**Background**
A rental firm supplies restaurants with delivery robots: wheeled, self-driving carriers that take dishes on three open trays from the kitchen to the tables and bring crockery back. Its units move from one customer to the next by van. They are strapped down, knocked by chairs, splashed with soup and wiped with cleaners. The firm's own technicians repair them on site. We expect to build 2,000 a year. It is a cheap product, and cost weighs heavily in every choice.

**Goals**
- Carry 10 kg on each tray, 30 kg in all. Each tray takes a dish 250 mm across and 110 mm high.
- Seated guests and standing staff can both reach the trays, which lie between 450 and 1,050 mm above the floor.
- Drive at 1 m/s, and climb a 1 in 12 ramp fully loaded.
- Cross door thresholds of 8 mm.
- Run for 10 hours and recharge within 6.
- Find its own way, and notice chair legs, table tops and steps down.
- Show and speak messages, and take orders from staff.

**Constraints**
- Turn round in an aisle 700 mm wide.
- No taller than 1.3 m and no heavier than 45 kg, so that two people can lift it into a van.
- Stand on an 8 degree slope, facing any way, with any of its trays full.
- Indoor use on tile, wood and carpet; tile is often wet.
- One litre spilled over the trays must not reach anything electrical.
- Any outer part takes 150 N from a hand or a strap.
- An emergency stop must work without software. Staff must be able to wheel the robot away by hand, even with a flat battery.
- Battery, wheels and electronics can be changed on site with hand tools, without taking the trays off.

# The design

**What the numbers ask**

I budget 35 kg for the robot, so it weighs 65 kg full. On a 1 in 12 ramp that needs about 53 N, plus 13 N of rolling drag. If it must also pull away there at 0.5 m/s², the total is near 100 N, or 100 N × 0.0825 m ÷ 2 = 4.1 N m at each of two 165 mm wheels. The aisle asks for a robot that turns on the spot, so the driven wheels sit near the middle of the base, with castors ahead and behind.

The hard part is balance. The load sits up to 925 mm high on a base that must turn within 700 mm.

**One spine, open trays**

Four corner posts would carry the trays with little bending, but they would stand in the way of the guests' hands. I use one column at the front and let the trays reach back from it, open on three sides. The price is a moment: 3 × 98 N × 0.19 m = 56 N m at the column's foot.

An 80 by 40 mm aluminium extrusion takes that at under 5 MPa, so stiffness matters more than strength. Its rear wall is 8 mm thick for the brackets' threads. The column stands on a 15 mm plate, which four M6 screws hold down. The front pair hold down 294 N × 90 ÷ 90 mm, about 150 N each.

Trays lie at 525, 725 and 925 mm. Each sits on a die-cast bracket, 86 mm wide and high, with three M6 screws into the column. A 3 mm aluminium carrier spreads the load under the moulded tray. The brackets reach the column through openings in the covers, so no cover carries the trays.

**Keeping grip when the load nearly doubles**

A stiff frame on two wheels and four castors would hang its drive wheels in the air at a threshold. Sprung drive wheels would follow the floor, but their grip stays as it was set for the empty robot. I estimate 160 N on the drive wheels empty; the full ramp needs 66 N, a friction of 0.41, too much for wet tile.

So each drive wheel shares a rocker with the castor ahead of it. The pivot lies 75 mm ahead of the wheel and 55 mm behind the castor's contact, and the wheel takes 55 ÷ 130 = 42% of whatever the pivot carries. Full, I estimate 230 N on the wheels, and the ramp asks 0.29; pulling away on it at 0.5 m/s² would ask 100 ÷ 230 = 0.43. A swing of 5.5 degrees each way lets wheel and castor differ by 12 mm; rubber buffers end it.

The frame tips forward about this pivot, so moving it ahead buys stability and costs grip. I settle nearer the castor.

Both rockers swing on one 16 mm hardened shaft. A sideways skid puts about 47 N m into it, and the load on the rocker 5 more: 52,000 ÷ 402 mm³ = 130 MPa. Two 4 mm aluminium rails carry the column's posts straight to this shaft and to the rear castors' seats.

**Wheels and power**

Geared motors would need couplings and room between the wheels, where the battery should lie low. Bought hub motors need neither, and give 5 N m rated and 12 N m peak against the 4.1 needed. An 8 mm steel cap clamps the axle's flat from below. The flat is 7.7 mm wide, so peak torque pushes the cap off with 12 N m ÷ 3.9 mm = 3.1 kN; four M6 at 4 N m clamp with 13 kN.

The battery is lithium iron phosphate, 25.6 V × 18 Ah = 461 Wh. Computers, display and sensors draw about 32 W with converter losses, and driving perhaps 10 W on average.

**A slit to look through**

A scanner on the head would miss chair legs. I cut the base in two with a slit from 205 to 235 mm and put the scanner near its front, with the beam at mid height. Eight 18 mm steel posts bridge the slit and, with the cable sleeve, mask part of the view, an estimated 59 degrees. A depth camera 800 mm up in the spine sees table tops, and the floor from 0.7 m ahead. Braking at 1 m/s² takes 0.5 m. Infrared drop sensors guard starting, turning and backing, at no more than 0.25 m/s.

**Stopping without software**

The stop button, or a touch on the rubber contact edges round the foot, drops an enable line that shuts the motor bridges and opens the relays. The motors then brake into a resistor. A release switch parts that resistor, so the robot wheels freely, on or flat.

**Skins, spills and processes**

At 2,000 a year, moulds pay for the covers, head and trays, which asks for draft on their walls. Brackets, at 6,000, and castor seats, at 4,000, are die-cast. Plates, rails and the board drawer are laser-cut and, where needed, bent, which asks for no tooling of their own.

The deck over the base forms a basin of more than 1.5 litres. Its neck closes round the column to 0.3 mm, a sheet closes the slit's floor, and a rubber collar seals the scanner.

**Wiring, assembly and service**

Motor leads leave the hollow axles and loop to drivers on the rails, with slack for the rockers. One trunk climbs through a sleeve in the slit to a sealed connector on the column's foot, then up inside the column. Column and head are therefore wired on the bench.

The chassis plate gets its castor seats and battery hood first. The middle plate, with rails, shaft and rockers, drops onto it; castors and motors go in from below. Then come the upper plate, the mast, the deck (open in front, so that it slides round the column from astern), the spine covers, trays, battery, drawer and skirts.

For service, four screws free the rear panel and two more the gate. Battery and board drawer then slide out astern. A wheel drops out below after four cap screws; its plugs lie behind a side skirt. Four screws from the front free the spine's front cover, and so the depth camera; screws behind the trays would keep it shut until the trays came off.

**Check against the brief**

The model that follows still lacks the changes asked for below; all of them must be settled before its release.

- Payload of 10 kg a tray: met by calculation; about 300 N on a bracket's upper screw, whose thread in the column's 8 mm wall holds π × 6 × 8 ÷ 2 mm² × 100 MPa = 7.5 kN.
- Dish of 250 by 110 mm: met. The lower trays have at least 126 mm of headroom. The head leans over the top tray, which leaves 281 mm of depth at 110 mm height.
- Tray heights: met, 525 to 925 mm.
- Speed and ramp: met on torque, 4.1 of 5 N m. Grip on wet tile is to be tested; after a stop on a wet ramp the controller must pull away more gently than at 0.5 m/s².
- Threshold of 8 mm: to be tested. From rest and full I estimate a friction of 0.64, so the controller plans no stop at one and takes it rolling, as it may be wet.
- Run time: 461 ÷ 42 W = 11 h on paper, but missed with the brakes asked for below. Ten hours leave 4 W for all coils and the drivers' logic, and two brakes of 4 N m take about 10 W while released, even at half voltage, or 5 W if it drives half the time. The battery must hold more in the same room, or the computers draw less; to be tested.
- Recharge: 18 Ah ÷ 4 A = 4.5 h plus topping off; to be tested.
- Aisle: met; it sweeps a circle of 612 mm.
- Height: met, 1,145 mm. Mass: 35 kg budgeted, to be weighed.
- Slope of 8 degrees: I estimate 10.6 at worst; to be tested. Missed without power, as it rolls off.
- One litre spilled: to be tested.
- 150 N on outer parts: the head's steel plate reaches 208 MPa of 355; the covers and trays are to be tested.
- Software-free stop: met by layout on a level floor; missed on a ramp, where it rolls on until it has brakes. Wheeling by hand: met by layout.
- Service with the trays on: met by layout for battery, wheels, scanner, depth camera and the base's boards. Open for the head's boards: drawn off along its screws, the head's back meets the top tray's lip within 5 mm, so its lower edge or its way off must change.
- Finding its way, messages and orders: the sensors, touch display, microphone and speakers are there; behaviour is to be tested.
- Carpet: not shown. My 13 N of drag is 2% of the weight; carpet's is to be measured, and torque and run time reworked with it.
- Cleaners: they can crack ABS and PC-ABS where screws stress them; to be tested with those that the restaurants use.
- Cost: not costed; parts, moulds and assembly must be priced before release.

Some weak spots must still be mended. After an emergency stop at 1 m/s on a level floor the full robot rolls on for up to 65 ÷ 70 = 0.9 m, because the resistor gives only 70 N and fades with speed. There is no friction brake, so without power it rolls down a 1 in 12 ramp at about 0.6 m/s. Each drive wheel needs a spring-applied brake, released by power or a hand lever. It must close only after the resistor has slowed the robot: the 65 × 9.81 × sin 8° = 89 N that hold it on the slope and the resistor's 70 N would together act like a slope of 14 degrees. Its place, with only 5 mm between hub and rocker, and its torque, which must not pitch the robot over at any load, are to be worked out, and its coil costs run time. And a forward push of about 17 N at the top of the head lifts the rear castors of the empty robot: without rockers and wheels I estimate 260 N, centred 67 mm behind the pivot, and 260 N × 0.067 m ÷ 1.04 m = 17 N. A longer base would help, but the aisle leaves little room for it. Fixed skids under the nose must catch it instead; their height, clear of thresholds and ramps, their hold on a chassis plate that is only 36 mm wide between the front castors, and the push it then stands are to be worked out and tested.

Braking at 1 m/s² down the ramp equals a slope of 4.8 + 5.8 = 10.6 degrees, all that I estimate it stands. So ramps are marked in its map, and there the controller keeps it to 0.7 m/s and 0.5 m/s², which makes 7.7 degrees and still stops it in 0.5 m.

design.py (build123d, millimetres) builds the pieces and their assembly, and ends with product, the parts list, where each made piece names the folder of its shop programs. Its other words: bodies: what moves as one, the first standing still; joins: how the copies of a body hold; joints: a tree, each at 0 in the pose drawn; holds_by: the pair that keeps a setting, or hand, or load; flexible: thin and springy; stops: copies that meet at the end of a range; rolls: how it runs on the floor; cables: drawn only; order: each copy with the way it comes from, and how far; show: about six seconds of the product at work; along: threaded on before the wire is fixed; prop: only held or worked on; in_place: wound, tied or threaded where it sits; carries: the load of its use; yearly: how many are made in a year; spec: the ratings, loads, sizes and flows of such a product; drives: what moves each axis; tools: tool points with their payload. Part 1 of 4:

FILE: design.py
"""Restaurant delivery robot: three trays on one spine, over a base with two hub motors and a lidar slit. It drives toward +y."""

import math
from bisect import bisect
from functools import cache
from itertools import accumulate

from build123d import *


# ---- Skin. Rows: height, half width, y of the rear, of the widest line and of the front, fullness behind and in front.
WALL = 3
SKIRT = ((0, 224, -248, -30, 245, 5, 2.2), (110, 223, -247, -30, 244, 5, 2.2), (165, 220, -244, -30, 241, 5, 2.2),
         (203, 215, -239, -30, 236, 5, 2.2), (230, 210, -234, -30, 231, 5, 2.2))
DECK = ((228, 215, -240, -30, 237, 5, 2.2), (270, 201, -227, -30, 233, 5, 2.2), (305, 187, -208, -28, 229, 4.7, 2.2),
        (318, 178, -172, -10, 227, 4.3, 2.2), (330, 170, -90, 18, 225, 3.9, 2.2), (350, 159, -2, 55, 222, 3.5, 2.2),
        (376, 146, 55, 88, 219, 3.4, 2.2), (415, 130, 95, 114, 217, 3.5, 2.2), (465, 110, 119, 132, 214, 3.4, 2.2),
        (505, 96, 127, 142, 213, 3.1, 2.2), (520, 92, 128, 144, 213, 3, 2.2))
BASIN = ((250, 100, -140, -40, 6, 3.8, 1.9), (264, 137, -168, -40, 24, 4, 1.9), (285, 165, -186, -40, 37, 4.1, 1.9),
         (320, 187, -201, -40, 47, 4.1, 1.9), (400, 205, -220, -40, 58, 4.1, 1.9))
SPINE = ((480, 104, 124, 137, 214, 3.3, 2.2), (505, 96, 127, 142, 213, 3.1, 2.2), (540, 88, 129, 146, 212, 3, 2.2),
         (600, 79, 129, 146, 211, 3, 2.2), (690, 75, 129, 146, 209, 3, 2.2), (800, 80, 129, 146, 204, 3, 2.2),
         (860, 90, 129, 146, 196, 3, 2.2), (900, 98, 129, 146, 187, 3, 2.2), (960, 110, 129, 146, 169, 3, 2.2))
SKIRT_FOOT, SLIT_FLOOR, SLIT_TOP, DECK_TOP = 28, 205, 235, 505
SEAM, SKIRT_SEAM_X, SPINE_SEAM_Y = 0.6, 125, 146
CORNER_RECESS_Y, CORNER_RECESS_Z, CORNER_RECESS_DEPTH = -185, (120, 191), 1
BASIN_RIM_R = 4
BASIN_FLOOR = 262
POCKET_HALF, POCKET_FLOOR, POCKET_R, POCKET_FALL = 47, 419, 16, 3  # round the lowest bracket; its floor drains away from the column
SPINE_GROOVE_HALF, SPINE_GROOVE_DEPTH = 47, 1  # it runs up the spine, behind the brackets
LAP, LAP_PLAY, SPINE_LAP = 4, 0.2, 3  # half the wall of one panel runs on under the next
NECK_GAP, NECK_FALL = 0.3, 0.5  # the neck of deck and hatch fits the column, and falls toward the front
HATCH_SCREWS = [(x, z) for x in (-29, 29) for z in (300, 460)]
RIB_T, RIB_H, RIB_DRAFT, RIB_GAP = 1.8, 5, 0.5, 0.5
SIDE_RIBS, NOSE_RIBS, REAR_RIBS = (-212, -130, -70, 95, 170), (-30, 30), (-62, 62)  # across each skirt panel
DECK_RIBS = ((184, 76, 20), (198, -40, 0), (195, -140, -5), (152, -213, -65), (50, -223, -90))  # one side: inner end, way out
DECK_RIB_TIP, DECK_RIB_H = 1.2, 70
DRAFT, BOSS_WALL = 1, 2
TAPPING_HOLE, TAPPING_BOSS, TAPPING_PILOT = 3.9, 7, (1.45, 1.25)  # for 3.5 mm tapping screws; the pilot's radii
SCREW_WELL, PLUG_D = 10, 10.5
DECK_SCREWS = [(x, y) for x in (-70, 70) for y in (-110, -25)]
FRONT_COVER_SCREWS = [(x, z) for x in (-29, 29) for z in (540, 844)]  # from the front, so that the depth camera can be reached with the trays on
COVER_COLUMN_SCREWS = (519, 718, 805)  # the rear cover's; the highest lies under the top bracket

# ---- Plates and posts
PLATE = 3
CHASSIS_Z, CHASSIS_INSET = 30, 5
CHASSIS_TOP = CHASSIS_Z + PLATE
LINER = 2
MIDDLE_TOP = SLIT_FLOOR - LINER
MIDDLE_Z, MIDDLE_INSET = MIDDLE_TOP - PLATE, 6
UPPER_Z, UPPER_INSET = 238, 9
UPPER_TOP = UPPER_Z + PLATE
SKIRT_Z = (SKIRT_FOOT, MIDDLE_TOP - 0.2)
TAB_R, TAB_END, TAB_RELIEF, TAB_SCREW_HOLE = 6, 9, 3, 5.2  # the skirts' holes are wide, so that their seams can be set
TAB_WIDTHS = {55: 18, 160: 32, 146: 40}  # by the screw's height: the longer a tab, the wider
# A skirt screw: where it meets its tab, and the way out.
LOW_TABS = [*(((s * x, y, 55), (s, 0, 0)) for s in (-1, 1) for x, y in ((211, -168), (169, 144))),
            *(((x, y, 55), (0, way, 0)) for x, y, way in ((-73, -234, -1), (73, -234, -1), (0, 232, 1)))]
HIGH_TABS = [*(((s * 211, -10, 146), (s, 0, 0)) for s in (-1, 1)),
             *(((s * x, y, 160), (0, way, 0)) for s in (-1, 1) for x, y, way in ((106, -232, -1), (56, 219, 1)))]
OUTER_POSTS = [(x, y) for x in (-170, 170) for y in (-143, 55)]
FOOT_POST_X = 91  # over the rails' flanges
FOOT_POSTS = [(x, y) for x in (-FOOT_POST_X, FOOT_POST_X) for y in (55, 145)]
SLIT_POST_D, SLIT_POST_SPIGOT, SLIT_POST_L, SLIT_POST_THREAD, SLIT_POST_CHAMFER = 18, 12, UPPER_Z - MIDDLE_TOP, 16, 0.5
SLIT_POST_STEP = LINER + 0.3  # the posts clamp steel, not the liner
PILLARS = [(s * x, y) for s in (-1, 1) for x, y in ((188, -108), (163, 100))]
PILLAR_AF, PILLAR_L, PILLAR_THREAD = 14, MIDDLE_Z - CHASSIS_TOP, 16
SLEEVE_AT = (59, 100)  # in line with a post, so that the lidar sees astern
SLEEVE_D, SLEEVE_SPIGOT, SLEEVE_BORE, SLEEVE_CHAMFER = 30, 26, 22, 0.5
SLEEVE_SPIGOTS, SLEEVE_L = (PLATE + LINER, PLATE + 0.3), UPPER_TOP - 0.3 - MIDDLE_Z
CLEAR = {2.5: 2.9, 3: 3.4, 4: 4.5, 5: 5.5, 6: 6.6, 8: 9}  # clearance holes, ISO 273
SUNK_HEAD = 2.24  # x the thread, ISO 10642
CLINCH_HOLE = {3: 4.2, 4: 5.4, 5: 6.4}
TIE_W, TIE_T, TIE_HEAD, TIE_HOLE, TIE_BUNDLE = 3.6, 1.2, (6.4, 4.6, 6.2), 5, 5  # cable ties
STANDOFF_L = 10
MIDDLE_WINDOWS = [(0, -62, 144, 276), *((s * x, y, w, l) for s in (-1, 1) for x, y, w, l in ((150, 0, 62, 56), (146, -92, 54, 60), (150, -182, 62, 44)))]
MIDDLE_WINDOW_R = 14
LINER_INSET, COLUMN_HEAD_HOLE = 0.8, 16

# ---- Rails: two beams that take the column's posts straight to the rockers' shaft and the rear castors' seats
RAIL_T, RAIL_X, RAIL_FLANGE_X, RAIL_Y, RAIL_Z = 4, 107, 80, (-222, 170), 106  # x of the web's inner face, and of the flange's edge
RAIL_FOOT_X, RAIL_FOOT_END, RAIL_FOOT_EDGE, RAIL_LEG_Y, RAIL_LEG_PITCH, RAIL_STUDS = 124, 10, 12, 72, 20, (-180, -60)
RAIL_SEAT = 16.03  # reamed F8, for the rockers' shaft
RAIL_WINDOWS, RAIL_WINDOW_R = ((-162, 152, 56, 40), (-83, 163, 40, 42), (-14, 163, 60, 42)), 10  # y, z, length, height; the drivers' leads pass the second
LEAD_TIE_Y, LEAD_TIE_Z, LEAD_TIE_HALF = -95, 114, 7

# ---- Wheels
WHEEL_D, TYRE_W, RIM_D, TRACK = 165, 45, 124, 360
AXLE_Z, AXLE_D, AXLE_FLAT, AXLE_FLAT_L, AXLE_L, AXLE_BORE = WHEEL_D / 2, 16, 7, 35, 68, 10
STATOR_D, STATOR_W, STATOR_TEETH = 105, 25, 27
HUB_BEARINGS = (-23, 9)  # 6003: 17 x 35 x 10

# ---- Rockers: each carries a drive wheel and the castor ahead of it, so that the wheel's grip grows with the load
ROCKER_X, ROCKER_W, ROCKER_R, ROCKER_SWING = 134, 30, 7, 5.5  # the swing lets wheel and castor differ by 12 mm in height
PIVOT_Y, PIVOT_Z, PIVOT_BOSS_R, PIVOT_LEAD_IN = 75, 104, 15, 0.5  # the frame would tip forward about it, so it lies nearer the castor than the wheel
TAIL_Y, TAIL_Z, BRIDGE_Z, NOSE_Y, NOSE_Z = (-60, -30), 65, (76, 98), (97, 137), 57.5  # the wheel carrier from the side
AXLE_SEAT, CAP_T, CAP_W, CAP_L, CAP_THREAD = 16.1, 8, 34, 46, 14
CAP_SCREWS = [(x, y) for x in (-8, 8) for y in (-14, 14)]  # the castor arm's have the same pattern
ARM_T, ARM_PAD, ARM_R = 8, 64, 6
BUFFER_D, BUFFER_TIP, BUFFER_H, BUFFER_PLATE, BUFFER_STUD, BUFFER_THREAD = 25, 21, 20, 2, 18, 20
BUFFERS = [(sum(TAIL_Y) / 2, TAIL_Z), (sum(NOSE_Y) / 2, NOSE_Z)]  # y and z of their seats; they end the swing on the chassis plate
BUSH_BORE, BUSH_D, BUSH_L, BUSH_FLANGE_D, BUSH_FLANGE_T = 16.06, 18, 12, 24, 1
CLIP_T, CLIP_BACK, CLIP_LUG, CLIP_LUG_W, CLIP_GAP, CLIP_HOLE, CLIP_GROOVE_D, CLIP_GROOVE_W = 1, 2.2, 3.7, 3.4, 3.3, 1.7, 15.2, 1.1  # DIN 471, 16 x 1
SHAFT_D, SHAFT_HALF, SHAFT_CHAMFER, ROCKER_PLAY = 16, 154, 0.8, 0.2
# Along each end of the shaft lie the rail, a spacer, the rocker in its bushes, and a circlip.
SPACER_BORE, SPACER_X, ROCKER_HALF = 16.2, RAIL_X + RAIL_T, ROCKER_W / 2 + BUSH_FLANGE_T + ROCKER_PLAY
SPACER_L, CLIP_X = ROCKER_X - ROCKER_HALF - SPACER_X, ROCKER_X + ROCKER_HALF
CHASSIS_BAYS = ((TRACK + 30, (TYRE_W + 40, WHEEL_D + 7, 8)), (2 * ROCKER_X + 12, (ROCKER_W + 30, CAP_L + 6, 6)))  # wheel and axle cap drop out through them: pitch, size

# ---- Castors, and the seats of the rear pair
REAR_CASTOR, FRONT_CASTOR = (RAIL_FOOT_X, -172), (75, 152)  # the right ones
CASTORS = [(s * x, y) for x, y in (REAR_CASTOR, FRONT_CASTOR) for s in (-1, 1)]
SEATS = [(*at, turn) for at, turn in zip(CASTORS, (0, 90))]
CASTOR_D, CASTOR_W, CASTOR_H, CASTOR_TRAIL = 65, 20, 85, 22
CASTOR_PLATE, CASTOR_BOLTS, CASTOR_SHEET, CASTOR_HUB, CASTOR_AXLE, CASTOR_RACE, CASTOR_RACE_H = 60, 48, 2, 25, 6, 40, 8
CASTOR_SLOT = (14, 114)  # a front castor swings to and fro in the chassis plate: travel, width
SEAT_MOUTH_R, SEAT_TOP_R, SEAT_WALL, SEAT_H = 59, 45, 3, CASTOR_H - CHASSIS_TOP
SEAT_EAR_R, SEAT_EARS, SEAT_EAR_H, SEAT_BOSS_H = 70, (45, 155, -65), 10, 12
SEAT_POST_R, SEAT_TOP = 38, CASTOR_H + SEAT_BOSS_H  # a rail stands on two of four posts, whichever way the seat is turned
RAIL_FEET = ((REAR_CASTOR[1], 2 * SEAT_POST_R, SEAT_TOP), (RAIL_LEG_Y, RAIL_LEG_PITCH, CHASSIS_TOP))  # y, pitch of the two screws, z

# ---- Battery, its hood and the boards
BATTERY, BATTERY_Y = (120, 240, 80), -80
BATTERY_PLUG, BATTERY_DATA, BATTERY_SOCKET_L = (30, 62), (-30, 62), 10  # x and z on its rear end
HOOD_T, HOOD_GAP, PAD, PAD_R = 2, 4, (40, 120, 6), 8
HOOD_Z = CHASSIS_TOP + BATTERY[2] + HOOD_GAP
HOOD_HALF, HOOD_FOOT, HOOD_LEG_Y, HOOD_TAIL_Y, HOOD_LIP = BATTERY[0] / 2 + 1, 86, (-102, 36), -170, (44, 24)
GATE, GATE_Y, GATE_Z, GATE_SCREW_X, GATE_LUG_W = (168, 20, 3), BATTERY_Y - BATTERY[1] / 2 - 1, 105, 74, 20  # the battery slides out behind it
HOOD_SCREWS = [(x, y) for x in (-77, 77) for y in (-94, 26)]
# The boards ride in a drawer on the hood. It slides out astern, for plugs and fuses, once the gate's two screws are out.
DRAWER_T, DRAWER_Z, DRAWER_HALF, DRAWER_FRONT, DRAWER_H = 2, HOOD_Z + HOOD_T, RAIL_X - 0.5, 88, 22
DRAWER_PIN, DRAWER_SLOT, DRAWER_MOUTH = (76, 133), 4.6, 9  # y and z of the pin in each rail
LUG_Y = GATE_Y + DRAWER_T
BOARD_T, POWER_BOARD_T, BOARD_EDGE, BOARD_CORNER = 1.6, 2, 4, 2
POWER_BOARD, DRIVER_BOARD, CONTROL_BOARD, AUDIO_BOARD, COMPUTER = (104, 164), (100, 80), (124, 80), (44, 56), (100, 72)
POWER_XY, CONTROL_XY, COMPUTER_XY, DRIVER_YZ = (0, -138), (0, -38), (-15, 46), (-162, 151)
# The middle of each socket on its board.
POWER_SOCKETS = {"battery": (0, 73), "left": (-43, 54), "right": (43, 54), "release": (-20, 22), "resistor": (-34, 22), "head": (-45, -16), "stop": (45, -12),
                 "computer": (-45, -58), "control": (45, -52), "switch": (-24, -75), "charger": (0, -75), "dock": (24, -75)}
DRIVER_SOCKETS = {"supply": (-32, 17), "phases": (0, 19), "sensors": (-18, -34), "bus": (24, -34)}
CONTROL_SOCKETS = {"drop 4": (-45, -34), "supply": (-26, -34), "battery": (-8, -34), "beacon 1": (8, -34), "beacon 2": (24, -34), "drop 5": (45, -34),
                   "drop 1": (-45, 34), "drop 2": (-26, 34), "computer": (26, 34), "drop 3": (45, 34), "left": (-56, 0), "right": (56, 0),
                   "sonar 1": (-56, 19), "sonar 2": (56, 19), "sonar 3": (-56, -19), "sonar 4": (56, -19),
                   "nose edge": (44, 7), "left edge": (-44, 7), "right edge": (44, -7), "rear edge": (-44, -7)}
AUDIO_SOCKETS = {"input": (0, 21), "left": (-7, -21), "right": (7, -21)}
SOCKET_H, TALL_SOCKETS, VH_PITCH = 6, {"battery": 15, "phases": 13, "release": 11, "resistor": 11}, 3.96
RESISTOR, RESISTOR_XY, RESISTOR_LUG, RESISTOR_PIN_L = (14, 27, 14), (84, -40), (8, 2), 49  # the brake's, on two standoffs in the drawer
RESISTOR_SCREWS = [(s * 9.9, s * 9.15) for s in (-1, 1)]
COMPUTER_SOCKETS = {"network": (-26, 36, 8), "usb": (-6, 36, 6), "audio": (9, 36, 4), "supply": (22, 36, 6), "serial": (50, 0, 5), "display": (0, -36, 3)}
HEAT_SINK, HEAT_SINK_Y, HEAT_SINK_BASE, HEAT_SINK_FINS, HEAT_SINK_FIN = (72, 40, 13), -7, 2, 12, 1
FAN_S, FAN_T, FAN_BORE, FAN_HUB, FAN_ARM, FAN_BLADES = 40, 10, 37.4, 21, 2, 7
FAN_SEAT, FAN_THREAD, FAN_SCREWS = 8, 7, [(x, y) for x in (-16, 16) for y in (-16, 16)]  # on the heat sink
FAN_HEADER = (-44, -7)  # on the computer

# ---- Sensors and the rear panel's fittings
LIDAR_Y, LIDAR_Z, LIDAR_W, LIDAR_H, LIDAR_HEAD, LIDAR_SCREWS = 181, 188, 56, 23, (44, 18), 43
CRADLE_T, CRADLE_HALF, CRADLE_END, CRADLE_L, CRADLE_STUD_X = 2, 33, 50, 56, 44
LIDAR_SEAL_W, LIDAR_SEAL_T, LIDAR_SEAL_GRIP = 6, 3, 0.6
SONAR_D, SONAR_L, INFRARED_D, INFRARED_L, BUTTON_D, JACK_D = 18, 40, 12, 26, 16, 12
BUTTON_THREAD, BUTTON_DEPTH, BUTTON_TABS, BUTTON_TRAVEL = 15, 26, 7, 2.5
BUTTON_SOCKET = (12, 12, 9)
NOSE_SONARS, REAR_SONARS = [(x, 222, 120) for x in (-78, 78)], [(x, -240, 135) for x in (-88, 88)]
DROP_SENSORS = [(-174, 118), (0, 208), (174, 118), (-193, -198), (193, -198)]  # outside the castors' tracks, ahead and astern
# A contact edge runs round the foot of each skirt panel.
EDGE_Z, EDGE_PROFILE, EDGE_GAP, EDGE_HOLE = 39, ((-7.5, 4), (-5, 8.5), (0, 10), (5, 8.5), (7.5, 4)), 1, 4  # the profile: rise, reach
EDGE_LEADS = {"nose": (20, (0, 1, 0)), "left": (-95, (-1, 0, 0)), "right": (-95, (1, 0, 0)), "rear": (0, (0, -1, 0))}  # place across the panel, way out
# The release is a rocker switch, snapped into the rear panel.
RELEASE_AT, RELEASE_RIM, RELEASE_CUT, RELEASE_PANEL, RELEASE_DEPTH, RELEASE_TILT = (58, -240, 84), (31, 25, 2.2), (28.5, 22), 2, 17, 8
RELEASE_TAB, RELEASE_TABS = (0.8, 6.3, 9), [(x, y) for y in (-5.5, 5.5) for x in (0, 10)]
RELEASE_PLANE = Plane(RELEASE_AT, x_dir=(1, 0, 0), z_dir=(0, -1, 0))
DOCK_EYES, POWER_BUTTON, CHARGE_JACK = [(x, -240, 140) for x in (-13, 13)], (-45, -240, 140), (45, -240, 140)
# The depth camera looks ahead from the spine: from 9 degrees over the level down to the floor 0.7 m ahead.
CAMERA, CAMERA_AT, CAMERA_TILT, CAMERA_SCREW_PITCH, CAMERA_LENSES = (72, 16, 12), (0, 192, 800), 20, 45, (-25, 0, 25)
CAMERA_PLANE = Plane(CAMERA_AT, x_dir=(-1, 0, 0), z_dir=(0, math.cos(math.radians(CAMERA_TILT)), -math.sin(math.radians(CAMERA_TILT))))
CAMERA_WINDOW, CAMERA_FLARE, CAMERA_WINDOW_L = (66, 12, 3), (44, 31), 24
MOUNT_T, MOUNT_FOOT_Z, MOUNT_SCREWS, CAMERA_LEAD_Z = 2, 768, [(x, 776) for x in (-29, 29)], 832
DOCK_CONTACTS = [(x, -240, 95) for x in (-25, 25)]
DOCK_PAD, DOCK_CHAMFERS, CONTACT_NUT_H = (22, 4, 14), (1, 0.5), 4.7
RING_TERMINAL_HOLE = 5.3  # hole in the ring
RING_TERMINAL_B = 8  # ring's outer diameter
RING_TERMINAL_T = 0.75  # ring thickness
RING_TERMINAL_F = 7  # from the stud's axis to the sleeve
RING_TERMINAL_H = 10  # sleeve length
RING_TERMINAL_BARREL = 3.3  # barrel's outer diameter; its bore is BARREL - 2 T
RING_TERMINAL_BARRELL = 4.8  # barrel length
RING_TERMINAL_SLEEVE = 4.3  # sleeve diameter before crimping

# ---- Column
FOOT_T, FOOT_HALF, FOOT_Y, FOOT_R, FOOT_NOTCH = 15, 104, (42, 182), 12, (72, 112)  # the notch: its width, and the y that it reaches
COLUMN_W, COLUMN_D, COLUMN_Y = 80, 40, 135
COLUMN_Z, COLUMN_TOP = UPPER_TOP + FOOT_T, 905
COLUMN_REAR, COLUMN_SIDE, COLUMN_FRONT, COLUMN_PORT, COLUMN_THREAD = 8, 4, 5, 6.8, 22
COLUMN_LAND = 8  # the front wall at its sides, for the head plate's threads
COLUMN_PORTS = [(x, COLUMN_Y + y) for x in (-16, 16) for y in (7.5, 32.5)]
TRUNK_Z, TRUNK_HOLE = 345, 18
SOCKET_FLANGE, SOCKET_SCREW_PITCH, SOCKET_D, SOCKET_L, SOCKET_HOLE = (29, 2.5), 23, 22, 12, 23  # the trunk's connector, shell size 14
TRUNK_PLUG_D, TRUNK_PLUG_H = 28, 58

# ---- Trays
TRAY_TOPS = (525, 725, 925)
TRAY_W, TRAY_REAR, TRAY_FRONT, TRAY_R_REAR, TRAY_R_FRONT, TRAY_H, TRAY_FLOOR = 352, -195, 126, 70, 80, 16, 3
LIP_T, LIP_END_HALF, LIP_SIDE_Y, LIP_SLOPE, LIP_R = 2.6, 95, (-124, 45), 80, 4
TRAY_RELIEF = 0.3
CARRIER_T, CARRIER_INSET, CARRIER_WINDOW, CARRIER_WINDOW_X, CARRIER_PITCH = 3, 3.5, (64, 64, 20), 107, 88
CARRIER_ROWS = [(TRAY_REAR + TRAY_FRONT) / 2 + k * CARRIER_PITCH for k in (-1, 0, 1)]
CARRIER_SCREWS, CARRIER_HEAD_HOLE = [(x, y) for x in (-28, 28) for y in (-120, -20, 80)], 9  # under the mat
TRAY_SCREWS = [(x, y) for x in (-155, 155) for y in CARRIER_ROWS]  # under the mat
MAT_INSET, MAT_T, MAT_H = 3.2, 2, 10
BRACKET_HALF, BRACKET_H, BRACKET_TIP, BRACKET_TIP_H, BRACKET_R, BRACKET_DRAFT = 43, 86, -138, 12, 12, 0.7
BRACKET_TOP, BRACKET_BACK, BRACKET_RIB, BRACKET_TILT = 3, 7, 5.5, 1  # the die parts 1 degree askew, so that the back has draft
BRACKET_STEP_Z, BRACKET_STEP = -31, 1.5  # a ledge runs across the face, just over the upper screw
BRACKET_CURVE = ((-30, -14), (35, -20), (85, -32), (112, -52), (124, -78))  # the ribs' lower edge
BRACKET_SCREWS, BRACKET_SINK, BRACKET_BOSS_H = ((-28, -71), (28, -71), (0, -39)), 14, 11
DISHES = ((190, 26, -5, -30), (234, 32, 12, -60), (238, 49, 7, -8))  # diameter, height, x, y

# ---- Head, in its own frame: x across, y up its face, z toward the screen
HEAD_LEAN = 20
HEAD = Plane((0, 133, 930), x_dir=(-1, 0, 0), z_dir=(0, math.cos(math.radians(HEAD_LEAN)), math.sin(math.radians(HEAD_LEAN))))
HEAD_OUTLINE = (134, -15, 125, 213, 5, 3.6)
HEAD_WALL, HEAD_REAR, HEAD_SEAM, HEAD_FRONT, HEAD_EDGE, RIM_EDGE, RIM_LIP = 2.5, 3, 20, 50, 10, 5, 2.5
BACK_H, BACK_EDGE, BACK_LEDGE, BACK_CORNER, BACK_HOLLOW_R = 7, 4, 4, 7, 70
BACK_TOP, BACK_SHOULDER, BACK_WAIST, BACK_HIP, BACK_NECK = 204, (118, 183), (124, 110), (118, 27), (72, -11)
HEAD_SCREWS, HEAD_WELL = [(s * x, y) for x, y in ((58, 188), (60, 12)) for s in (-1, 1)], 7.5
STOP_Y = 181
DISPLAY, DISPLAY_GLASS, DISPLAY_Y = (229, 149, 5), (218, 137), 107.5  # 10.1 inch
SPEAKERS, SPEAKER, SPEAKER_PITCH, SPEAKER_EAR = [(x, 11) for x in (-27, 27)], (36, 26, 9), 44, 2
SPEAKER_STAND = SPEAKER[2] - SPEAKER_EAR
MICROPHONE_XY, ANTENNA_XY = (0, 192), (-70, 150)
NECK_T, NECK_R, NECK_BEND_Z, NECK_FOOT_Z = 4, 8, COLUMN_TOP, 855
NECK_SCREWS = [(x, z) for x in (-29, 29) for z in (866, 890)]
NECK_BEND = Axis((0, COLUMN_Y + COLUMN_D - NECK_R, NECK_BEND_Z), (1, 0, 0))
NECK_ROOT = HEAD.to_local_coords(NECK_BEND.position).Y
NECK_W = HEAD.to_local_coords(NECK_BEND.position).Z + NECK_R  # the head plate's rear face
HEAD_PLATE = ((COLUMN_W / 2, 2), (70, 2), (92, 40), (92, 160), (68, 197))  # one half of its outline
TABLET_XY, AUDIO_XY = (34, 100), (-62, 88)
HEAD_PLATE_WAYS = ((0, 166, 96, 40), (-26, 44, 28, 14), (26, 44, 28, 14), (*TABLET_XY, 76, 50), (-62, AUDIO_XY[1], 24, 34))  # for cables and air
TRUNK_TIE_Y, TRUNK_TIE_HALF = 22, 11
DISPLAY_RIB, DISPLAY_RIB_PITCHES, GRILLE, GRILLE_PITCH, GRILLE_SLOTS = (1.5, 16, 3), (160, 80), (16, 2.2), 4.5, 5
HEAD_VENT, HEAD_VENTS = (3, 18), [s * (82 + 6 * k) for s in (-1, 1) for k in range(7)]  # in the underside, where nothing drips in

UP, DOWN, AHEAD, ASTERN = (0, 0, 1), (0, 0, -1), (0, 1, 0), (0, -1, 0)
RISING = (Align.CENTER, Align.CENTER, Align.MIN)
HANGING = (Align.CENTER, Align.CENTER, Align.MAX)


# ---------------------------------------------------------------- Shapes that several pieces share

def tan(degrees):
    return math.tan(math.radians(degrees))


def facing(point, way):
    """A place whose z points that way."""
    return Plane(point, z_dir=way).location


def polar(radius, degrees):
    return radius * math.cos(math.radians(degrees)), radius * math.sin(math.radians(degrees))


def corners(board):
    """A board's four screws."""
    return [(sx * (board[0] / 2 - BOARD_EDGE), sy * (board[1] / 2 - BOARD_EDGE)) for sx in (-1, 1) for sy in (-1, 1)]


def space(x=(-400, 400), y=(-400, 400), z=(-100, 1300)):
    """A box between those planes, for trimming."""
    return Solid.make_box(x[1] - x[0], y[1] - y[0], z[1] - z[0], Plane((x[0], y[0], z[0])))


def ring(z, half, rear, mid, front, n_rear, n_front, count=14):
    """Points round a level section, from the nose: two superellipses that meet at y = mid."""
    right = []
    for reach, n, way in ((front - mid, n_front, -1), (rear - mid, n_rear, 1)):
        turns = [k * math.pi / 400 for k in range(201)][::way]
        radii = [(abs(math.cos(t)) ** n + math.sin(t) ** n) ** (-1 / n) for t in turns]
        fine = [Vector(half * r * math.cos(t), mid + reach * r * math.sin(t), z) for t, r in zip(turns, radii)]
        run = [0, *accumulate((b - a).length for a, b in zip(fine, fine[1:]))]
        for k in range(count):
            i = bisect(run, s := run[-1] * k / count) - 1
            right.append(fine[i] + (fine[i + 1] - fine[i]) * ((s - run[i]) / (run[i + 1] - run[i])))
    return [*right, Vector(0, rear, z), *(Vector(-p.X, p.Y, z) for p in right[:0:-1])]


def hoop(points):
    return Wire([Edge.make_spline(points, periodic=True, parameters=list(range(len(points) + 1)))])


def shrunk(z, outline, inset):
    """The row of an outline at that height, set in all round."""
    half, rear, mid, front, *fullness = outline
    return z, half - inset, rear + inset, mid, front - inset, *fullness


def even(rows, count):
    """Rows at even steps, on curves that pass through the given ones without overshoot."""
    steps = [math.hypot(b[0] - a[0], 0.6 * max(abs(v - u) for u, v in zip(a[1:3], b[1:3]))) for a, b in zip(rows, rows[1:])]
    rates = [[(v - u) / h for u, v in zip(a, b)] for a, b, h in zip(rows, rows[1:], steps)]
    slopes = [rates[0], *([2 * p * q / (p + q) if p * q > 0 else 0 for p, q in zip(a, b)] for a, b in zip(rates, rates[1:])), rates[-1]]
    out = []
    for i in range(count):
        s, k = i * sum(steps) / (count - 1), 0
        while k < len(steps) - 1 and s > steps[k]:
            s, k = s - steps[k], k + 1
        t, h = s / steps[k], steps[k]
        out.append([(1 + 2 * t) * (1 - t) ** 2 * a + t * (1 - t) ** 2 * h * p + t * t * (3 - 2 * t) * b + t * t * (t - 1) * h * q
                    for a, b, p, q in zip(rows[k], rows[k + 1], slopes[k], slopes[k + 1])])
    return out


@cache
def body(rows, wall=0, from_tail=False):
    """A smooth solid through the rows, or the room inside a wall of that thickness. Its sections close at the nose, or at the tail."""
    count = {SKIRT: 8, BASIN: 12, SPINE: 16, DECK: 28}[rows]
    grid = [ring(*row) for row in even(rows, count)]
    if from_tail:
        grid = [points[len(points) // 2:] + points[:len(points) // 2] for points in grid]
    hoops = []
    for i, points in enumerate(grid):
        moved = []
        for k, p in enumerate(points):
            across, up = points[(k + 1) % len(points)] - points[k - 1], grid[min(i + 1, count - 1)][k] - grid[max(i - 1, 0)][k]
            inward = across.cross(up).normalized()
            if i in (0, count - 1):  # the ends stay level
                inward = Vector(inward.X, inward.Y) / (1 - inward.Z ** 2)
            moved.append(p + inward * wall)
        hoops.append(hoop(moved))
    return Solid.make_loft(hoops)


def plan(row, inset):
    """A plate's outline inside that row of the skin, as arcs."""
    points = ring(*shrunk(0, row[1:], inset), count=12)
    with BuildSketch() as outline:
        with BuildLine():
            for k in range(0, len(points), 2):
                ThreePointArc(points[k], points[k + 1], points[(k + 2) % len(points)])
        make_face()
    return outline.sketch


def turned(*profile):
    """A solid of revolution about z, from (radius, z) corners."""
    with BuildPart() as part:
        with BuildSketch(Plane.XZ):
            with BuildLine():
                Polyline(*profile, close=True)
            make_face()
        revolve(axis=Axis.Z)
    return part.part


def boss(d, length, draft=DRAFT):
    """A drafted post: d across at its tip on z = 0, growing toward +z."""
    return Solid.make_cone(d / 2, d / 2 + length * tan(draft), length)


def well(bore, hole, length, floor=WALL):
    """The hollow of a sunk seat whose floor stands on z = 0."""
    return turned((0, -0.5), (hole / 2, -0.5), (hole / 2, floor), (bore / 2, floor), (bore / 2 + length * tan(DRAFT), floor + length), (0, floor + length))


def folded(corner_points, thickness, radius, width, plane=Plane.XZ):
    """A strip of sheet along its middle line, bent at each corner to that inside radius."""
    with BuildPart() as strip:
        with BuildSketch(plane):
            with BuildLine() as middle:
                FilletPolyline(*corner_points, radius=radius + thickness / 2)
            trace(middle.edges(), line_width=thickness)
        extrude(amount=width / 2, both=True)
    return strip.part


def shield(half, floor, top, radius, taper):
    """A front view with round lower corners that widens upward."""
    with BuildSketch() as outline:
        with BuildLine():
            Polyline((-half + (top - floor) * tan(taper), floor), (half - (top - floor) * tan(taper), floor), (half, top), (-half, top), close=True)
        make_face()
        fillet(outline.vertices().group_by(Axis.Y)[0], radius)
    return outline.sketch


# ---------------------------------------------------------------- Skirt, deck and spine

def skirt_seats(way):
    """The sunk seats of the panel that faces that way: place, bore, hole."""
    seats = [(facing(at, out), SCREW_WELL, TAB_SCREW_HOLE) for at, out in LOW_TABS + HIGH_TABS if out == way]
    fittings = {AHEAD: [(at, SONAR_D) for at in NOSE_SONARS],
                ASTERN: [*((at, SONAR_D) for at in REAR_SONARS), *((at, INFRARED_D) for at in DOCK_EYES), (POWER_BUTTON, BUTTON_D), (CHARGE_JACK, JACK_D)]}
    if way == ASTERN:
        seats += [(facing(at, way), DOCK_PAD[0] + 1, CLEAR[5]) for at in DOCK_CONTACTS]
    return seats + [(facing(at, way), d + 5, d + 0.2) for at, d in fittings.get(way, [])]


def skin_point(skin, across, z, way):
    """Where a level line that runs that way leaves the skin."""
    start = Vector(across, 0, z) if way[1] else Vector(0, across, z)
    return max((p for p, _ in skin.find_intersection_points(Axis(start, way))), key=Vector(way).dot)


def cut_face(solid, plane):
    """The face in which a plane cuts a solid."""
    return (solid & Face.make_rect(3000, 3000, plane)).face()


def skirt_ribs(way, places):
    """Upright ribs inside a panel, which end between the chassis plate and the middle plate."""
    low, high = CHASSIS_TOP + RIB_GAP, MIDDLE_Z - 4
    with BuildPart() as ribs:
        for across in places:
            root = skin_point(body(SKIRT), across, low, way)
            with BuildSketch(Plane((root.X, root.Y, (low + high) / 2), x_dir=UP, z_dir=way)):
                Rectangle(high - low, RIB_T)
            extrude(amount=-30, taper=RIB_DRAFT)
        add(body(SKIRT, WALL + RIB_H, way == AHEAD), mode=Mode.SUBTRACT)
    return ribs.part


def release_seat(wall):
    """The sunk seat of the release switch, grown by a wall."""
    with BuildPart() as seat:
        with BuildSketch(RELEASE_PLANE.offset(RELEASE_PANEL - wall)):
            RectangleRounded(RELEASE_RIM[0] + 2 * (1 + wall), RELEASE_RIM[1] + 2 * (1 + wall), 2 + wall)
        extrude(amount=12, taper=-DRAFT)
    return seat.part


def skirt_panel(way, ribs, x, y=(-400, 400)):
    across = next(at for at, out in EDGE_LEADS.values() if out == way)
    with BuildPart() as room:
        add(body(SKIRT, WALL, way == AHEAD))
        add(skirt_ribs(way, ribs), mode=Mode.SUBTRACT)
        for place, bore, _ in skirt_seats(way):
            add(place * boss(bore + 2 * BOSS_WALL, 30), mode=Mode.SUBTRACT)
        if way == ASTERN:
            add(release_seat(BOSS_WALL), mode=Mode.SUBTRACT)
    with BuildPart() as panel:
        add(body(SKIRT, 0, way == AHEAD))
        add(space(x, y, SKIRT_Z), mode=Mode.INTERSECT)
        add(room.part, mode=Mode.SUBTRACT)
        for place, bore, hole in skirt_seats(way):
            add(place * well(bore, hole, 30), mode=Mode.SUBTRACT)
        with Locations(facing(skin_point(body(SKIRT), across, EDGE_Z, way), way)):  # for the contact edge's lead
            Cylinder(EDGE_HOLE / 2, 4 * WALL, mode=Mode.SUBTRACT)
    return panel.part


@cache
def make_right_skirt():
    edge = SKIRT_SEAM_X + SEAM / 2
    with BuildPart() as recess:
        add(space((100, 250), (-270, CORNER_RECESS_Y), CORNER_RECESS_Z))
        add(body(SKIRT, CORNER_RECESS_DEPTH), mode=Mode.SUBTRACT)
    with BuildPart() as tongue:  # under the rear panel
        extrude(cut_face(body(SKIRT, WALL / 2), Plane.YZ.offset(edge)), amount=LAP, dir=(-1, tan(2), 0))
        add(space(y=(-400, 0), z=SKIRT_Z), mode=Mode.INTERSECT)
        add(body(SKIRT, WALL), mode=Mode.SUBTRACT)
    with BuildPart() as skirt:
        add(skirt_panel((1, 0, 0), SIDE_RIBS, (edge, 400)))
        add(recess.part, mode=Mode.SUBTRACT)
        add(body(SKIRT, WALL / 2 - LAP_PLAY) & space((0, edge + LAP), (0, 400)), mode=Mode.SUBTRACT)  # rebate for the nose's tongue
        add(tongue.part)
    return skirt.part


def make_left_skirt():
    with BuildPart() as skirt:
        add(make_right_skirt())
        mirror(about=Plane.YZ, mode=Mode.REPLACE)
    return skirt.part


def make_nose_panel():
    edge = SKIRT_SEAM_X - SEAM / 2
    with BuildPart() as tongues:  # the outer half of the wall ends at the seam
        for side in ((edge, 400), (-400, -edge)):
            add(space(side))
        add(body(SKIRT, WALL / 2, True), mode=Mode.SUBTRACT)
    with BuildPart() as nose:
        add(skirt_panel(AHEAD, NOSE_RIBS, (-edge - LAP, edge + LAP), (0, 400)))
        add(tongues.part, mode=Mode.SUBTRACT)
    return nose.part


def make_rear_panel():
    edge = SKIRT_SEAM_X - SEAM / 2
    with BuildPart() as rear:
        add(skirt_panel(ASTERN, REAR_RIBS, (-edge, edge), (-400, 0)))
        add(release_seat(0), mode=Mode.SUBTRACT)
        with Locations(RELEASE_PLANE.location):
            Box(RELEASE_CUT[0] + 0.2, RELEASE_CUT[1], 4 * RELEASE_PANEL, mode=Mode.SUBTRACT)
        for side in ((edge - LAP, 400), (-400, LAP - edge)):  # rebates for the side skirts' tongues
            add(body(SKIRT, WALL / 2 - LAP_PLAY) & space(side), mode=Mode.SUBTRACT)
    return rear.part


def basin(wall):
    """The basin's hollow, grown by a wall."""
    with BuildPart() as hollow:
        add(body(BASIN, -wall))
        add(space(z=(BASIN_FLOOR - wall, 500)), mode=Mode.INTERSECT)
    return hollow.part


def pocket(wall):
    """The recess for the lowest bracket, grown by a wall. Its back wall lies against the column."""
    with BuildPart() as hollow:
        with BuildSketch(Plane.XZ.offset(-COLUMN_Y)):
            add(shield(POCKET_HALF + wall, POCKET_FLOOR - wall, DECK_TOP + 20, POCKET_R + wall, 1.5))
        extrude(amount=70, dir=(0, -1, -tan(POCKET_FALL)))
        split(bisect_by=Plane((0, COLUMN_Y - NECK_GAP - WALL + wall, DECK_TOP), z_dir=(0, -1, tan(BRACKET_DRAFT))))
    return hollow.part


def bracket_z(tray_top):
    """The top of a tray's bracket."""
    return tray_top - TRAY_H


def bracket_window(tray_top):
    """The way through the skin for a bracket, one seam wide all round."""
    z = bracket_z(tray_top)
    with BuildPart() as window:
        with BuildSketch(Plane.XZ.offset(-COLUMN_Y)):
            add(shield(BRACKET_HALF + SEAM, z - BRACKET_H - SEAM, z + SEAM, BRACKET_R, BRACKET_DRAFT))
        extrude(amount=15)
    return window.part


@cache
def deck_room(wall):
    with BuildPart() as room:
        add(body(DECK, wall))
        add(basin(wall), mode=Mode.SUBTRACT)
        add(pocket(wall), mode=Mode.SUBTRACT)
    return room.part


def make_deck():
    """It is open to the front, so that it goes on from astern, round the column."""
    edge = SPINE_SEAM_Y - SEAM / 2
    with BuildPart() as tongue:  # under the hatch; the outer half of the wall ends at the seam
        add(space(y=(edge, 400)))
        add(body(DECK, WALL / 2), mode=Mode.SUBTRACT)
    with BuildPart() as room:
        add(deck_room(WALL))
        add(space(z=(0, DECK_TOP - WALL)), mode=Mode.INTERSECT)  # a shelf closes the neck
        with Locations(*[(x, y, UPPER_TOP) for x, y in DECK_SCREWS]):
            add(boss(SCREW_WELL + 2 * BOSS_WALL, 20), mode=Mode.SUBTRACT)
        with BuildSketch(Plane.XY.offset(UPPER_TOP)):  # the rim stands on the upper plate by these ribs
            with Locations(*[Location((s * x, y), 90 + s * (turn - 90)) for s in (-1, 1) for x, y, turn in DECK_RIBS]):
                Rectangle(30, DECK_RIB_TIP, align=(Align.MIN, Align.CENTER))
        extrude(amount=DECK_RIB_H, taper=-RIB_DRAFT, mode=Mode.SUBTRACT)
    with BuildPart() as deck:
        add(body(DECK))
        add(space(z=(SLIT_TOP, DECK_TOP)), mode=Mode.INTERSECT)
        add(basin(0), mode=Mode.SUBTRACT)
        fillet([e for e in deck.edges() if 290 < e.bounding_box().min.Z < 400 and e.length > 300], BASIN_RIM_R)
        add(pocket(0), mode=Mode.SUBTRACT)
        add(room.part, mode=Mode.SUBTRACT)
        add(space(y=(edge + LAP, 400)), mode=Mode.SUBTRACT)
        add(tongue.part, mode=Mode.SUBTRACT)
        add(bracket_window(TRAY_TOPS[0]), mode=Mode.SUBTRACT)
        with BuildSketch(Plane.XY.offset(DECK_TOP)):  # the column's notch
            with Locations((0, COLUMN_Y + COLUMN_D / 2)):
                Rectangle(COLUMN_W + 2 * NECK_GAP, COLUMN_D + 2 * NECK_GAP)
        extrude(amount=-WALL, taper=-10, mode=Mode.SUBTRACT)
        with Locations(*[(x, y, UPPER_TOP) for x, y in DECK_SCREWS]):
            add(well(SCREW_WELL, CLEAR[4], 20), mode=Mode.SUBTRACT)
    return deck.part


def hatch_seats():
    return [facing((x, COLUMN_Y + COLUMN_D, z), AHEAD) for x, z in HATCH_SCREWS]


def hatch_shelf(depth, fall):
    """A plane so far under the hatch's top, which falls toward the front. It faces down."""
    return Plane((0, SPINE_SEAM_Y, DECK_TOP - depth), z_dir=(0, -tan(fall), -1))


def hatch_notch():
    """The column's room in the hatch. It widens astern, as a lead-in."""
    with BuildPart() as notch:
        with BuildSketch(Plane.XY.offset(DECK_TOP)):
            with Locations((0, COLUMN_Y + COLUMN_D + NECK_GAP)):
                Trapezoid(COLUMN_W + 2 * (NECK_GAP + COLUMN_D * tan(DRAFT)), COLUMN_D, 90 - DRAFT, align=(Align.CENTER, Align.MAX))
        extrude(amount=2 * WALL, both=True)
    return notch.part


def make_hatch():
    """The deck's front. It comes off alone, for the trunk's connector and the screws of the column's foot."""
    edge = SPINE_SEAM_Y + SEAM / 2
    with BuildPart() as room:
        add(body(DECK, WALL, True))
        split(bisect_by=hatch_shelf(WALL, 2 * NECK_FALL))  # a shelf closes the neck
        with Locations(*hatch_seats()):
            add(boss(SCREW_WELL + 2 * BOSS_WALL, 70), mode=Mode.SUBTRACT)
    with BuildPart() as hatch:
        add(body(DECK, 0, True))
        add(space(y=(edge, 400), z=(SLIT_TOP, 1000)), mode=Mode.INTERSECT)
        split(bisect_by=hatch_shelf(0, NECK_FALL))
        add(room.part, mode=Mode.SUBTRACT)
        add(body(DECK, WALL / 2 - LAP_PLAY, True) & space(y=(0, edge + LAP)), mode=Mode.SUBTRACT)  # rebate for the deck's tongue
        add(hatch_notch(), mode=Mode.SUBTRACT)
        with Locations(*hatch_seats()):
            add(well(SCREW_WELL, CLEAR[4], 70), mode=Mode.SUBTRACT)
    return hatch.part


def saddle(gap):
    """The head's outline, grown by a gap and drawn out along its depth: the spine ends on it."""
    return HEAD * Solid.extrude(Face(hoop(ring(*shrunk(-40, HEAD_OUTLINE, -gap)))), (0, 0, 140))


def spine_lap(wall, length):
    """The spine's section at its seam, inside that wall, drawn out forward."""
    return Solid.extrude(cut_face(body(SPINE, wall), Plane.XZ.offset(-SPINE_SEAM_Y)), (0, length, 0))


def make_rear_cover():
    pads = [facing((0, COLUMN_Y, z), ASTERN) for z in COVER_COLUMN_SCREWS]
    with BuildPart() as room:
        add(body(SPINE, WALL))
        add(saddle(SEAM + WALL), mode=Mode.SUBTRACT)
        add(space(y=(SPINE_SEAM_Y, 400), z=(SPINE[0][0] + 5, 1000)))
        with Locations(*pads):
            add(boss(SCREW_WELL + 2 * BOSS_WALL, 10), mode=Mode.SUBTRACT)
    with BuildPart() as groove:
        add(space((-SPINE_GROOVE_HALF, SPINE_GROOVE_HALF), (0, COLUMN_Y), (DECK_TOP, bracket_z(TRAY_TOPS[-1]))))
        add(body(SPINE, SPINE_GROOVE_DEPTH), mode=Mode.SUBTRACT)
    with BuildPart() as tongues:  # under the front cover
        add(spine_lap(WALL / 2 + LAP_PLAY, SPINE_LAP))
        add(space(z=(DECK_TOP + SEAM, COLUMN_TOP)), mode=Mode.INTERSECT)
        add(spine_lap(WALL, SPINE_LAP), mode=Mode.SUBTRACT)
    with BuildPart() as cover:
        add(body(SPINE))
        add(space(z=(DECK_TOP + SEAM, 1000)), mode=Mode.INTERSECT)
        add(saddle(SEAM), mode=Mode.SUBTRACT)
        add(room.part, mode=Mode.SUBTRACT)
        add(groove.part, mode=Mode.SUBTRACT)
        add(tongues.part)
        with Locations(*pads):
            add(well(SCREW_WELL, CLEAR[4], 10), mode=Mode.SUBTRACT)
        for top in TRAY_TOPS:
            add(bracket_window(top), mode=Mode.SUBTRACT)
    return cover.part


def camera_window(wall):
    """A funnel that is clear of the depth camera's view, grown by a wall."""
    with BuildPart() as funnel:
        for run in (0, CAMERA_WINDOW_L):
            with BuildSketch(CAMERA_PLANE.offset(SEAM + run)):
                RectangleRounded(*(size + 2 * (run * tan(flare) + wall / math.cos(math.radians(flare))) for size, flare in zip(CAMERA_WINDOW, CAMERA_FLARE)), CAMERA_WINDOW[2] + wall)
        loft(ruled=True)
    return funnel.part


def front_cover_seats():
    return [facing((x, COLUMN_Y + COLUMN_D, z), AHEAD) for x, z in FRONT_COVER_SCREWS]


def make_front_cover():
    with BuildPart() as room:
        add(body(SPINE, WALL))
        with Locations(*front_cover_seats()):
            add(boss(SCREW_WELL + 2 * BOSS_WALL, 45), mode=Mode.SUBTRACT)
        add(camera_window(BOSS_WALL), mode=Mode.SUBTRACT)
    with BuildPart() as cover:
        add(body(SPINE))
        add(space(y=(SPINE_SEAM_Y + SEAM / 2, 400), z=(DECK_TOP + SEAM, 1000)), mode=Mode.INTERSECT)
        add(saddle(SEAM), mode=Mode.SUBTRACT)
        add(room.part, mode=Mode.SUBTRACT)
        add(spine_lap(WALL / 2, SPINE_LAP + SEAM / 2) & space(z=(DECK_TOP, COLUMN_TOP + SEAM)), mode=Mode.SUBTRACT)  # rebates for the rear cover's tongues
        with Locations(*front_cover_seats()):
            add(well(SCREW_WELL, CLEAR[4], 45), mode=Mode.SUBTRACT)
        add(camera_window(0), mode=Mode.SUBTRACT)
    return cover.part


# ---------------------------------------------------------------- Head

@cache
def head_body(end, edge, inset=0):
    """The head from just past its seam to the face at end, with draft and a round edge, or the room inside a wall."""
    way = math.copysign(1, end - HEAD_SEAM)
    start, straight = HEAD_SEAM - way * 4, end - way * edge
    radius, lean = edge - inset, lambda z: inset + (z - HEAD_SEAM) * way * tan(1.5)
    steps = max(2, round(abs(straight - start) / (radius * math.pi / 8)))
    rows = [(z := start + (straight - start) * k / steps, lean(z)) for k in range(steps)]
    rows += [(straight + way * radius * math.sin(t), lean(straight) + radius * (1 - math.cos(t))) for t in map(math.radians, (0, 20, 40, 60, 80))]
    rows[-1] = (end - way * inset, rows[-1][1])
    return Solid.make_loft([hoop(ring(*shrunk(z, HEAD_OUTLINE, d))) for z, d in rows])


def head_prism(*levels):
    """Straight from level to level; each is a depth and how far the head's outline is set in there."""
    return Solid.make_loft([hoop(ring(*shrunk(z, HEAD_OUTLINE, d))) for z, d in levels], ruled=True)


def back_outline(inset=0):
    (sx, sy), (wx, wy), (hx, hy), (nx, ny) = BACK_SHOULDER, BACK_WAIST, BACK_HIP, BACK_NECK
    with BuildSketch() as outline:
        with BuildLine():
            ThreePointArc((-sx, sy), (0, BACK_TOP), (sx, sy))
            for s in (-1, 1):
                ThreePointArc((s * sx, sy), (s * wx, wy), (s * hx, hy))
                RadiusArc((s * hx, hy), (s * nx, ny), -s * BACK_HOLLOW_R)
            Line((-nx, ny), (nx, ny))
        make_face()
        fillet(outline.vertices(), BACK_CORNER)
        if inset:
            offset(amount=-inset)
    return outline.sketch


def speaker_screws():
    return [(x + s * SPEAKER_PITCH / 2, y) for x, y in SPEAKERS for s in (-1, 1)]


def neck_notch():
    """The way into the head for its plate and the trunk."""
    with BuildPart() as notch:
        with BuildSketch(Plane.XZ.offset(8)):
            with Locations((0, HEAD_SEAM - 1)):
                Trapezoid(COLUMN_W + 6, NECK_W + NECK_T + 2 - HEAD_SEAM, 85, align=(Align.CENTER, Align.MIN))
        extrude(amount=40)
    return notch.part

def head_vents():
    """Slots that are open to the seam."""
    with BuildPart() as slots:
        with BuildSketch(Plane.XZ.offset(-10)):
            with Locations(*[(x, HEAD_SEAM - 1) for x in HEAD_VENTS]):
                Trapezoid(*HEAD_VENT, 90 - DRAFT, align=(Align.CENTER, Align.MIN))
        extrude(amount=60)
    return slots.part


def make_head_front():
    inner, (rib_t, rib_l, rib_h) = HEAD_FRONT - HEAD_WALL, DISPLAY_RIB
    with BuildPart() as room:
        add(head_body(HEAD_FRONT, HEAD_EDGE, HEAD_WALL))
        with Locations(*[(x, y, NECK_W + NECK_T) for x, y in HEAD_SCREWS]):
            add(boss(TAPPING_BOSS, 20, 0.5), mode=Mode.SUBTRACT)
        with Locations(*[(x, y, inner - SPEAKER_STAND) for x, y in speaker_screws()]):
            add(boss(6, SPEAKER_STAND + 1), mode=Mode.SUBTRACT)
        with Locations((*MICROPHONE_XY, inner - 3)):
            add(boss(9, 4), mode=Mode.SUBTRACT)
        with Locations((0, DISPLAY_Y, inner - rib_h)):  # ribs that centre the display
            with GridLocations(DISPLAY[0] + rib_t + 0.5, DISPLAY_RIB_PITCHES[1], 2, 2):
                Box(rib_t, rib_l, rib_h + 1, align=RISING, mode=Mode.SUBTRACT)
            with GridLocations(DISPLAY_RIB_PITCHES[0], DISPLAY[1] + rib_t + 0.5, 2, 2):
                Box(rib_l, rib_t, rib_h + 1, align=RISING, mode=Mode.SUBTRACT)
    with BuildPart() as front:
        add(head_body(HEAD_FRONT, HEAD_EDGE))
        add(space(z=(HEAD_SEAM, 100)), mode=Mode.INTERSECT)
        add(room.part, mode=Mode.SUBTRACT)
        with BuildSketch(Plane.XY.offset(inner)):
            with Locations((0, DISPLAY_Y)):
                RectangleRounded(DISPLAY_GLASS[0] + SEAM, DISPLAY_GLASS[1] + SEAM, 3)
            with Locations(*SPEAKERS):  # each speaker's gasket closes its grille
                with GridLocations(GRILLE_PITCH, 0, GRILLE_SLOTS, 1):
                    SlotOverall(*GRILLE, rotation=90)
            with Locations(MICROPHONE_XY):
                Circle(1)
        extrude(amount=HEAD_WALL, mode=Mode.SUBTRACT)
        with Locations((*MICROPHONE_XY, inner)):
            Cylinder(3.05, 3, align=HANGING, mode=Mode.SUBTRACT)
        with Locations(*[(x, y, NECK_W + NECK_T) for x, y in HEAD_SCREWS]):
            Cone(*TAPPING_PILOT, inner - NECK_W - NECK_T, align=RISING, mode=Mode.SUBTRACT)
        with Locations(*[(x, y, inner - SPEAKER_STAND) for x, y in speaker_screws()]):
            Cone(1.15, 1.05, SPEAKER_STAND + 1, align=RISING, mode=Mode.SUBTRACT)
        add(head_prism((HEAD_SEAM - 1, HEAD_WALL / 2 - 0.1), (HEAD_SEAM + RIM_LIP + 0.3, HEAD_WALL / 2)), mode=Mode.SUBTRACT)  # rebate for the rim's lip
        add(neck_notch(), mode=Mode.SUBTRACT)
        add(head_vents(), mode=Mode.SUBTRACT)
    return front.part


def make_head_rim():
    floor = HEAD_REAR + HEAD_WALL
    with BuildPart() as rim:
        add(head_body(HEAD_REAR, RIM_EDGE))
        add(space(z=(0, HEAD_SEAM)), mode=Mode.INTERSECT)
        add(head_prism((HEAD_SEAM - 1, HEAD_WALL / 2 + 0.05), (HEAD_SEAM + RIM_LIP, HEAD_WALL / 2 + 0.15)))  # lip inside the front
        add(head_prism((floor, HEAD_WALL + 1.9), (floor + 1.5, HEAD_WALL + 0.4), (HEAD_SEAM + RIM_LIP + 1, HEAD_WALL)), mode=Mode.SUBTRACT)
        with BuildSketch(Plane.XY.offset(HEAD_REAR)):
            add(back_outline(BACK_LEDGE))
        extrude(amount=HEAD_WALL, mode=Mode.SUBTRACT)
    return rim.part


def back_body(inset):
    """The white back as a solid cushion, or the room inside a wall."""
    with BuildPart() as cushion:
        with BuildSketch(Plane.XY.offset(HEAD_REAR)):
            add(back_outline(inset))
        extrude(amount=inset - BACK_H)
        fillet(cushion.edges().group_by(Axis.Z)[0], BACK_EDGE - inset)
    return cushion.part


def make_head_back():
    tubes = [facing((x, y, NECK_W), DOWN) for x, y in HEAD_SCREWS]
    with BuildPart() as back:
        add(back_body(0))
        add(back_body(HEAD_WALL), mode=Mode.SUBTRACT)
        with Locations(*tubes):
            add(boss(HEAD_WELL + 3, NECK_W - HEAD_REAR + BACK_H - 1, 0.6))
            add(well(HEAD_WELL - 0.4, TAPPING_HOLE, 40), mode=Mode.SUBTRACT)
        with Locations((0, STOP_Y, HEAD_REAR - BACK_H)):
            Cylinder(BUTTON_D / 2 + 0.1, HEAD_WALL, align=RISING, mode=Mode.SUBTRACT)
    return back.part


def head_boards():
    """The places of the display's computer and of the amplifier, in the head's frame."""
    z = NECK_W + NECK_T - STANDOFF_L
    return Location((*TABLET_XY, z), (180, 0, 0)), Location((*AUDIO_XY, z), (0, 180, 0))


def make_head_plate():
    front = COLUMN_Y + COLUMN_D
    half = [(COLUMN_W / 2, NECK_ROOT), *HEAD_PLATE]
    with BuildPart() as plate:
        with BuildSketch(Plane.XY.offset(NECK_BEND_Z)) as neck:
            with Locations((0, front + NECK_T / 2)):
                Rectangle(COLUMN_W, NECK_T)
        extrude(amount=NECK_FOOT_Z - NECK_BEND_Z)
        revolve(neck.sketch, axis=NECK_BEND, revolution_arc=HEAD_LEAN)
        with BuildSketch(HEAD.offset(NECK_W)) as face:
            Polygon(*half, *[(-x, y) for x, y in half[::-1]], align=None)
            fillet([v for v in face.vertices() if v.Y > NECK_ROOT + 1], 6)
        extrude(amount=NECK_T)
        with BuildSketch(HEAD.offset(NECK_W)):
            with Locations(*HEAD_SCREWS):
                Circle(2)
            with Locations((-TRUNK_TIE_HALF, TRUNK_TIE_Y), (TRUNK_TIE_HALF, TRUNK_TIE_Y)):
                Circle(TIE_HOLE / 2)
            with Locations(*[tuple((place * Pos(at)).position)[:2] for place, size in zip(head_boards(), (COMPUTER, AUDIO_BOARD)) for at in corners(size)]):
                Circle(CLINCH_HOLE[3] / 2)
            for x, y, w, h in HEAD_PLATE_WAYS:
                with Locations((x, y)):
                    RectangleRounded(w, h, 6)
        extrude(amount=NECK_T, mode=Mode.SUBTRACT)
        with Locations(*[facing((x, front, z), AHEAD) for x, z in NECK_SCREWS]):
            Cylinder(CLEAR[5] / 2, NECK_T, align=RISING, mode=Mode.SUBTRACT)
    return plate.part


# ---------------------------------------------------------------- Trays

def tray_outline(inset=0):
    with BuildSketch() as outline:
        with Locations((0, (TRAY_REAR + TRAY_FRONT) / 2)):
            Rectangle(TRAY_W - 2 * inset, TRAY_FRONT - TRAY_REAR - 2 * inset)
        fillet(outline.vertices().group_by(Axis.Y)[0], TRAY_R_REAR - inset)
        fillet(outline.vertices().group_by(Axis.Y)[-1], TRAY_R_FRONT - inset)
    return outline.sketch


def tray_body(z0, z1, inset0, inset1):
    """A drafted slab on the tray's outline."""
    with BuildPart() as slab:
        for z, inset in ((z0, inset0), (z1, inset1)):
            with BuildSketch(Plane.XY.offset(z)):
                add(tray_outline(inset))
        loft(ruled=True)
    return slab.part


def tray_relief():
    """The rim is raised clear of the bracket, so that the screws draw the tray onto its carrier."""
    return space((-BRACKET_HALF - 1, BRACKET_HALF + 1), (TRAY_FRONT - 5, 200), (-1, TRAY_RELIEF))


def make_tray():
    floor = CARRIER_T + TRAY_FLOOR
    rise = TRAY_H - floor
    lips = [(0, y, 2 * LIP_END_HALF, 0) for y in (TRAY_REAR + 0.1, TRAY_FRONT - 0.1)]
    lips += [(s * (TRAY_W / 2 - 0.1), sum(LIP_SIDE_Y) / 2, LIP_SIDE_Y[1] - LIP_SIDE_Y[0], 90) for s in (-1, 1)]
    with BuildPart() as keep:  # the floor, and a lip in the middle of each side
        add(space(z=(0, floor)))
        for x, y, length, turn in lips:
            with BuildSketch(Plane((x, y, floor), x_dir=(*polar(1, turn), 0), z_dir=(*polar(1, turn - 90), 0))) as lip:
                Trapezoid(length, rise, LIP_SLOPE, align=(Align.CENTER, Align.MIN))
                fillet(lip.vertices().group_by(Axis.Y)[-1], LIP_R)
            extrude(amount=6, both=True)
    with BuildPart() as tray:
        add(tray_body(0, TRAY_H, 0, 0.3))
        add(tray_body(floor, TRAY_H + 1, LIP_T + 0.2, LIP_T - 0.1), mode=Mode.SUBTRACT)
        add(keep.part, mode=Mode.INTERSECT)
        add(tray_body(0, CARRIER_T, CARRIER_INSET - 0.7, CARRIER_INSET - 0.5), mode=Mode.SUBTRACT)
        add(tray_relief(), mode=Mode.SUBTRACT)
        with Locations(*[(x, y, floor) for x, y in TRAY_SCREWS]):
            CounterSinkHole(CLEAR[3] / 2, SUNK_HEAD * 3 / 2, counter_sink_angle=90)
        with Locations(*CARRIER_SCREWS):  # these heads bear on the carrier
            Hole(CARRIER_HEAD_HOLE / 2)
    return tray.part


def make_mat():
    with BuildPart() as mat:
        add(tray_body(0, MAT_H, MAT_INSET + 0.4, MAT_INSET))
        add(tray_body(MAT_T, MAT_H, MAT_INSET + MAT_T + 1.5, MAT_INSET + MAT_T), mode=Mode.SUBTRACT)
        fillet(mat.edges().group_by(Axis.Z)[1], 1)
    return mat.part
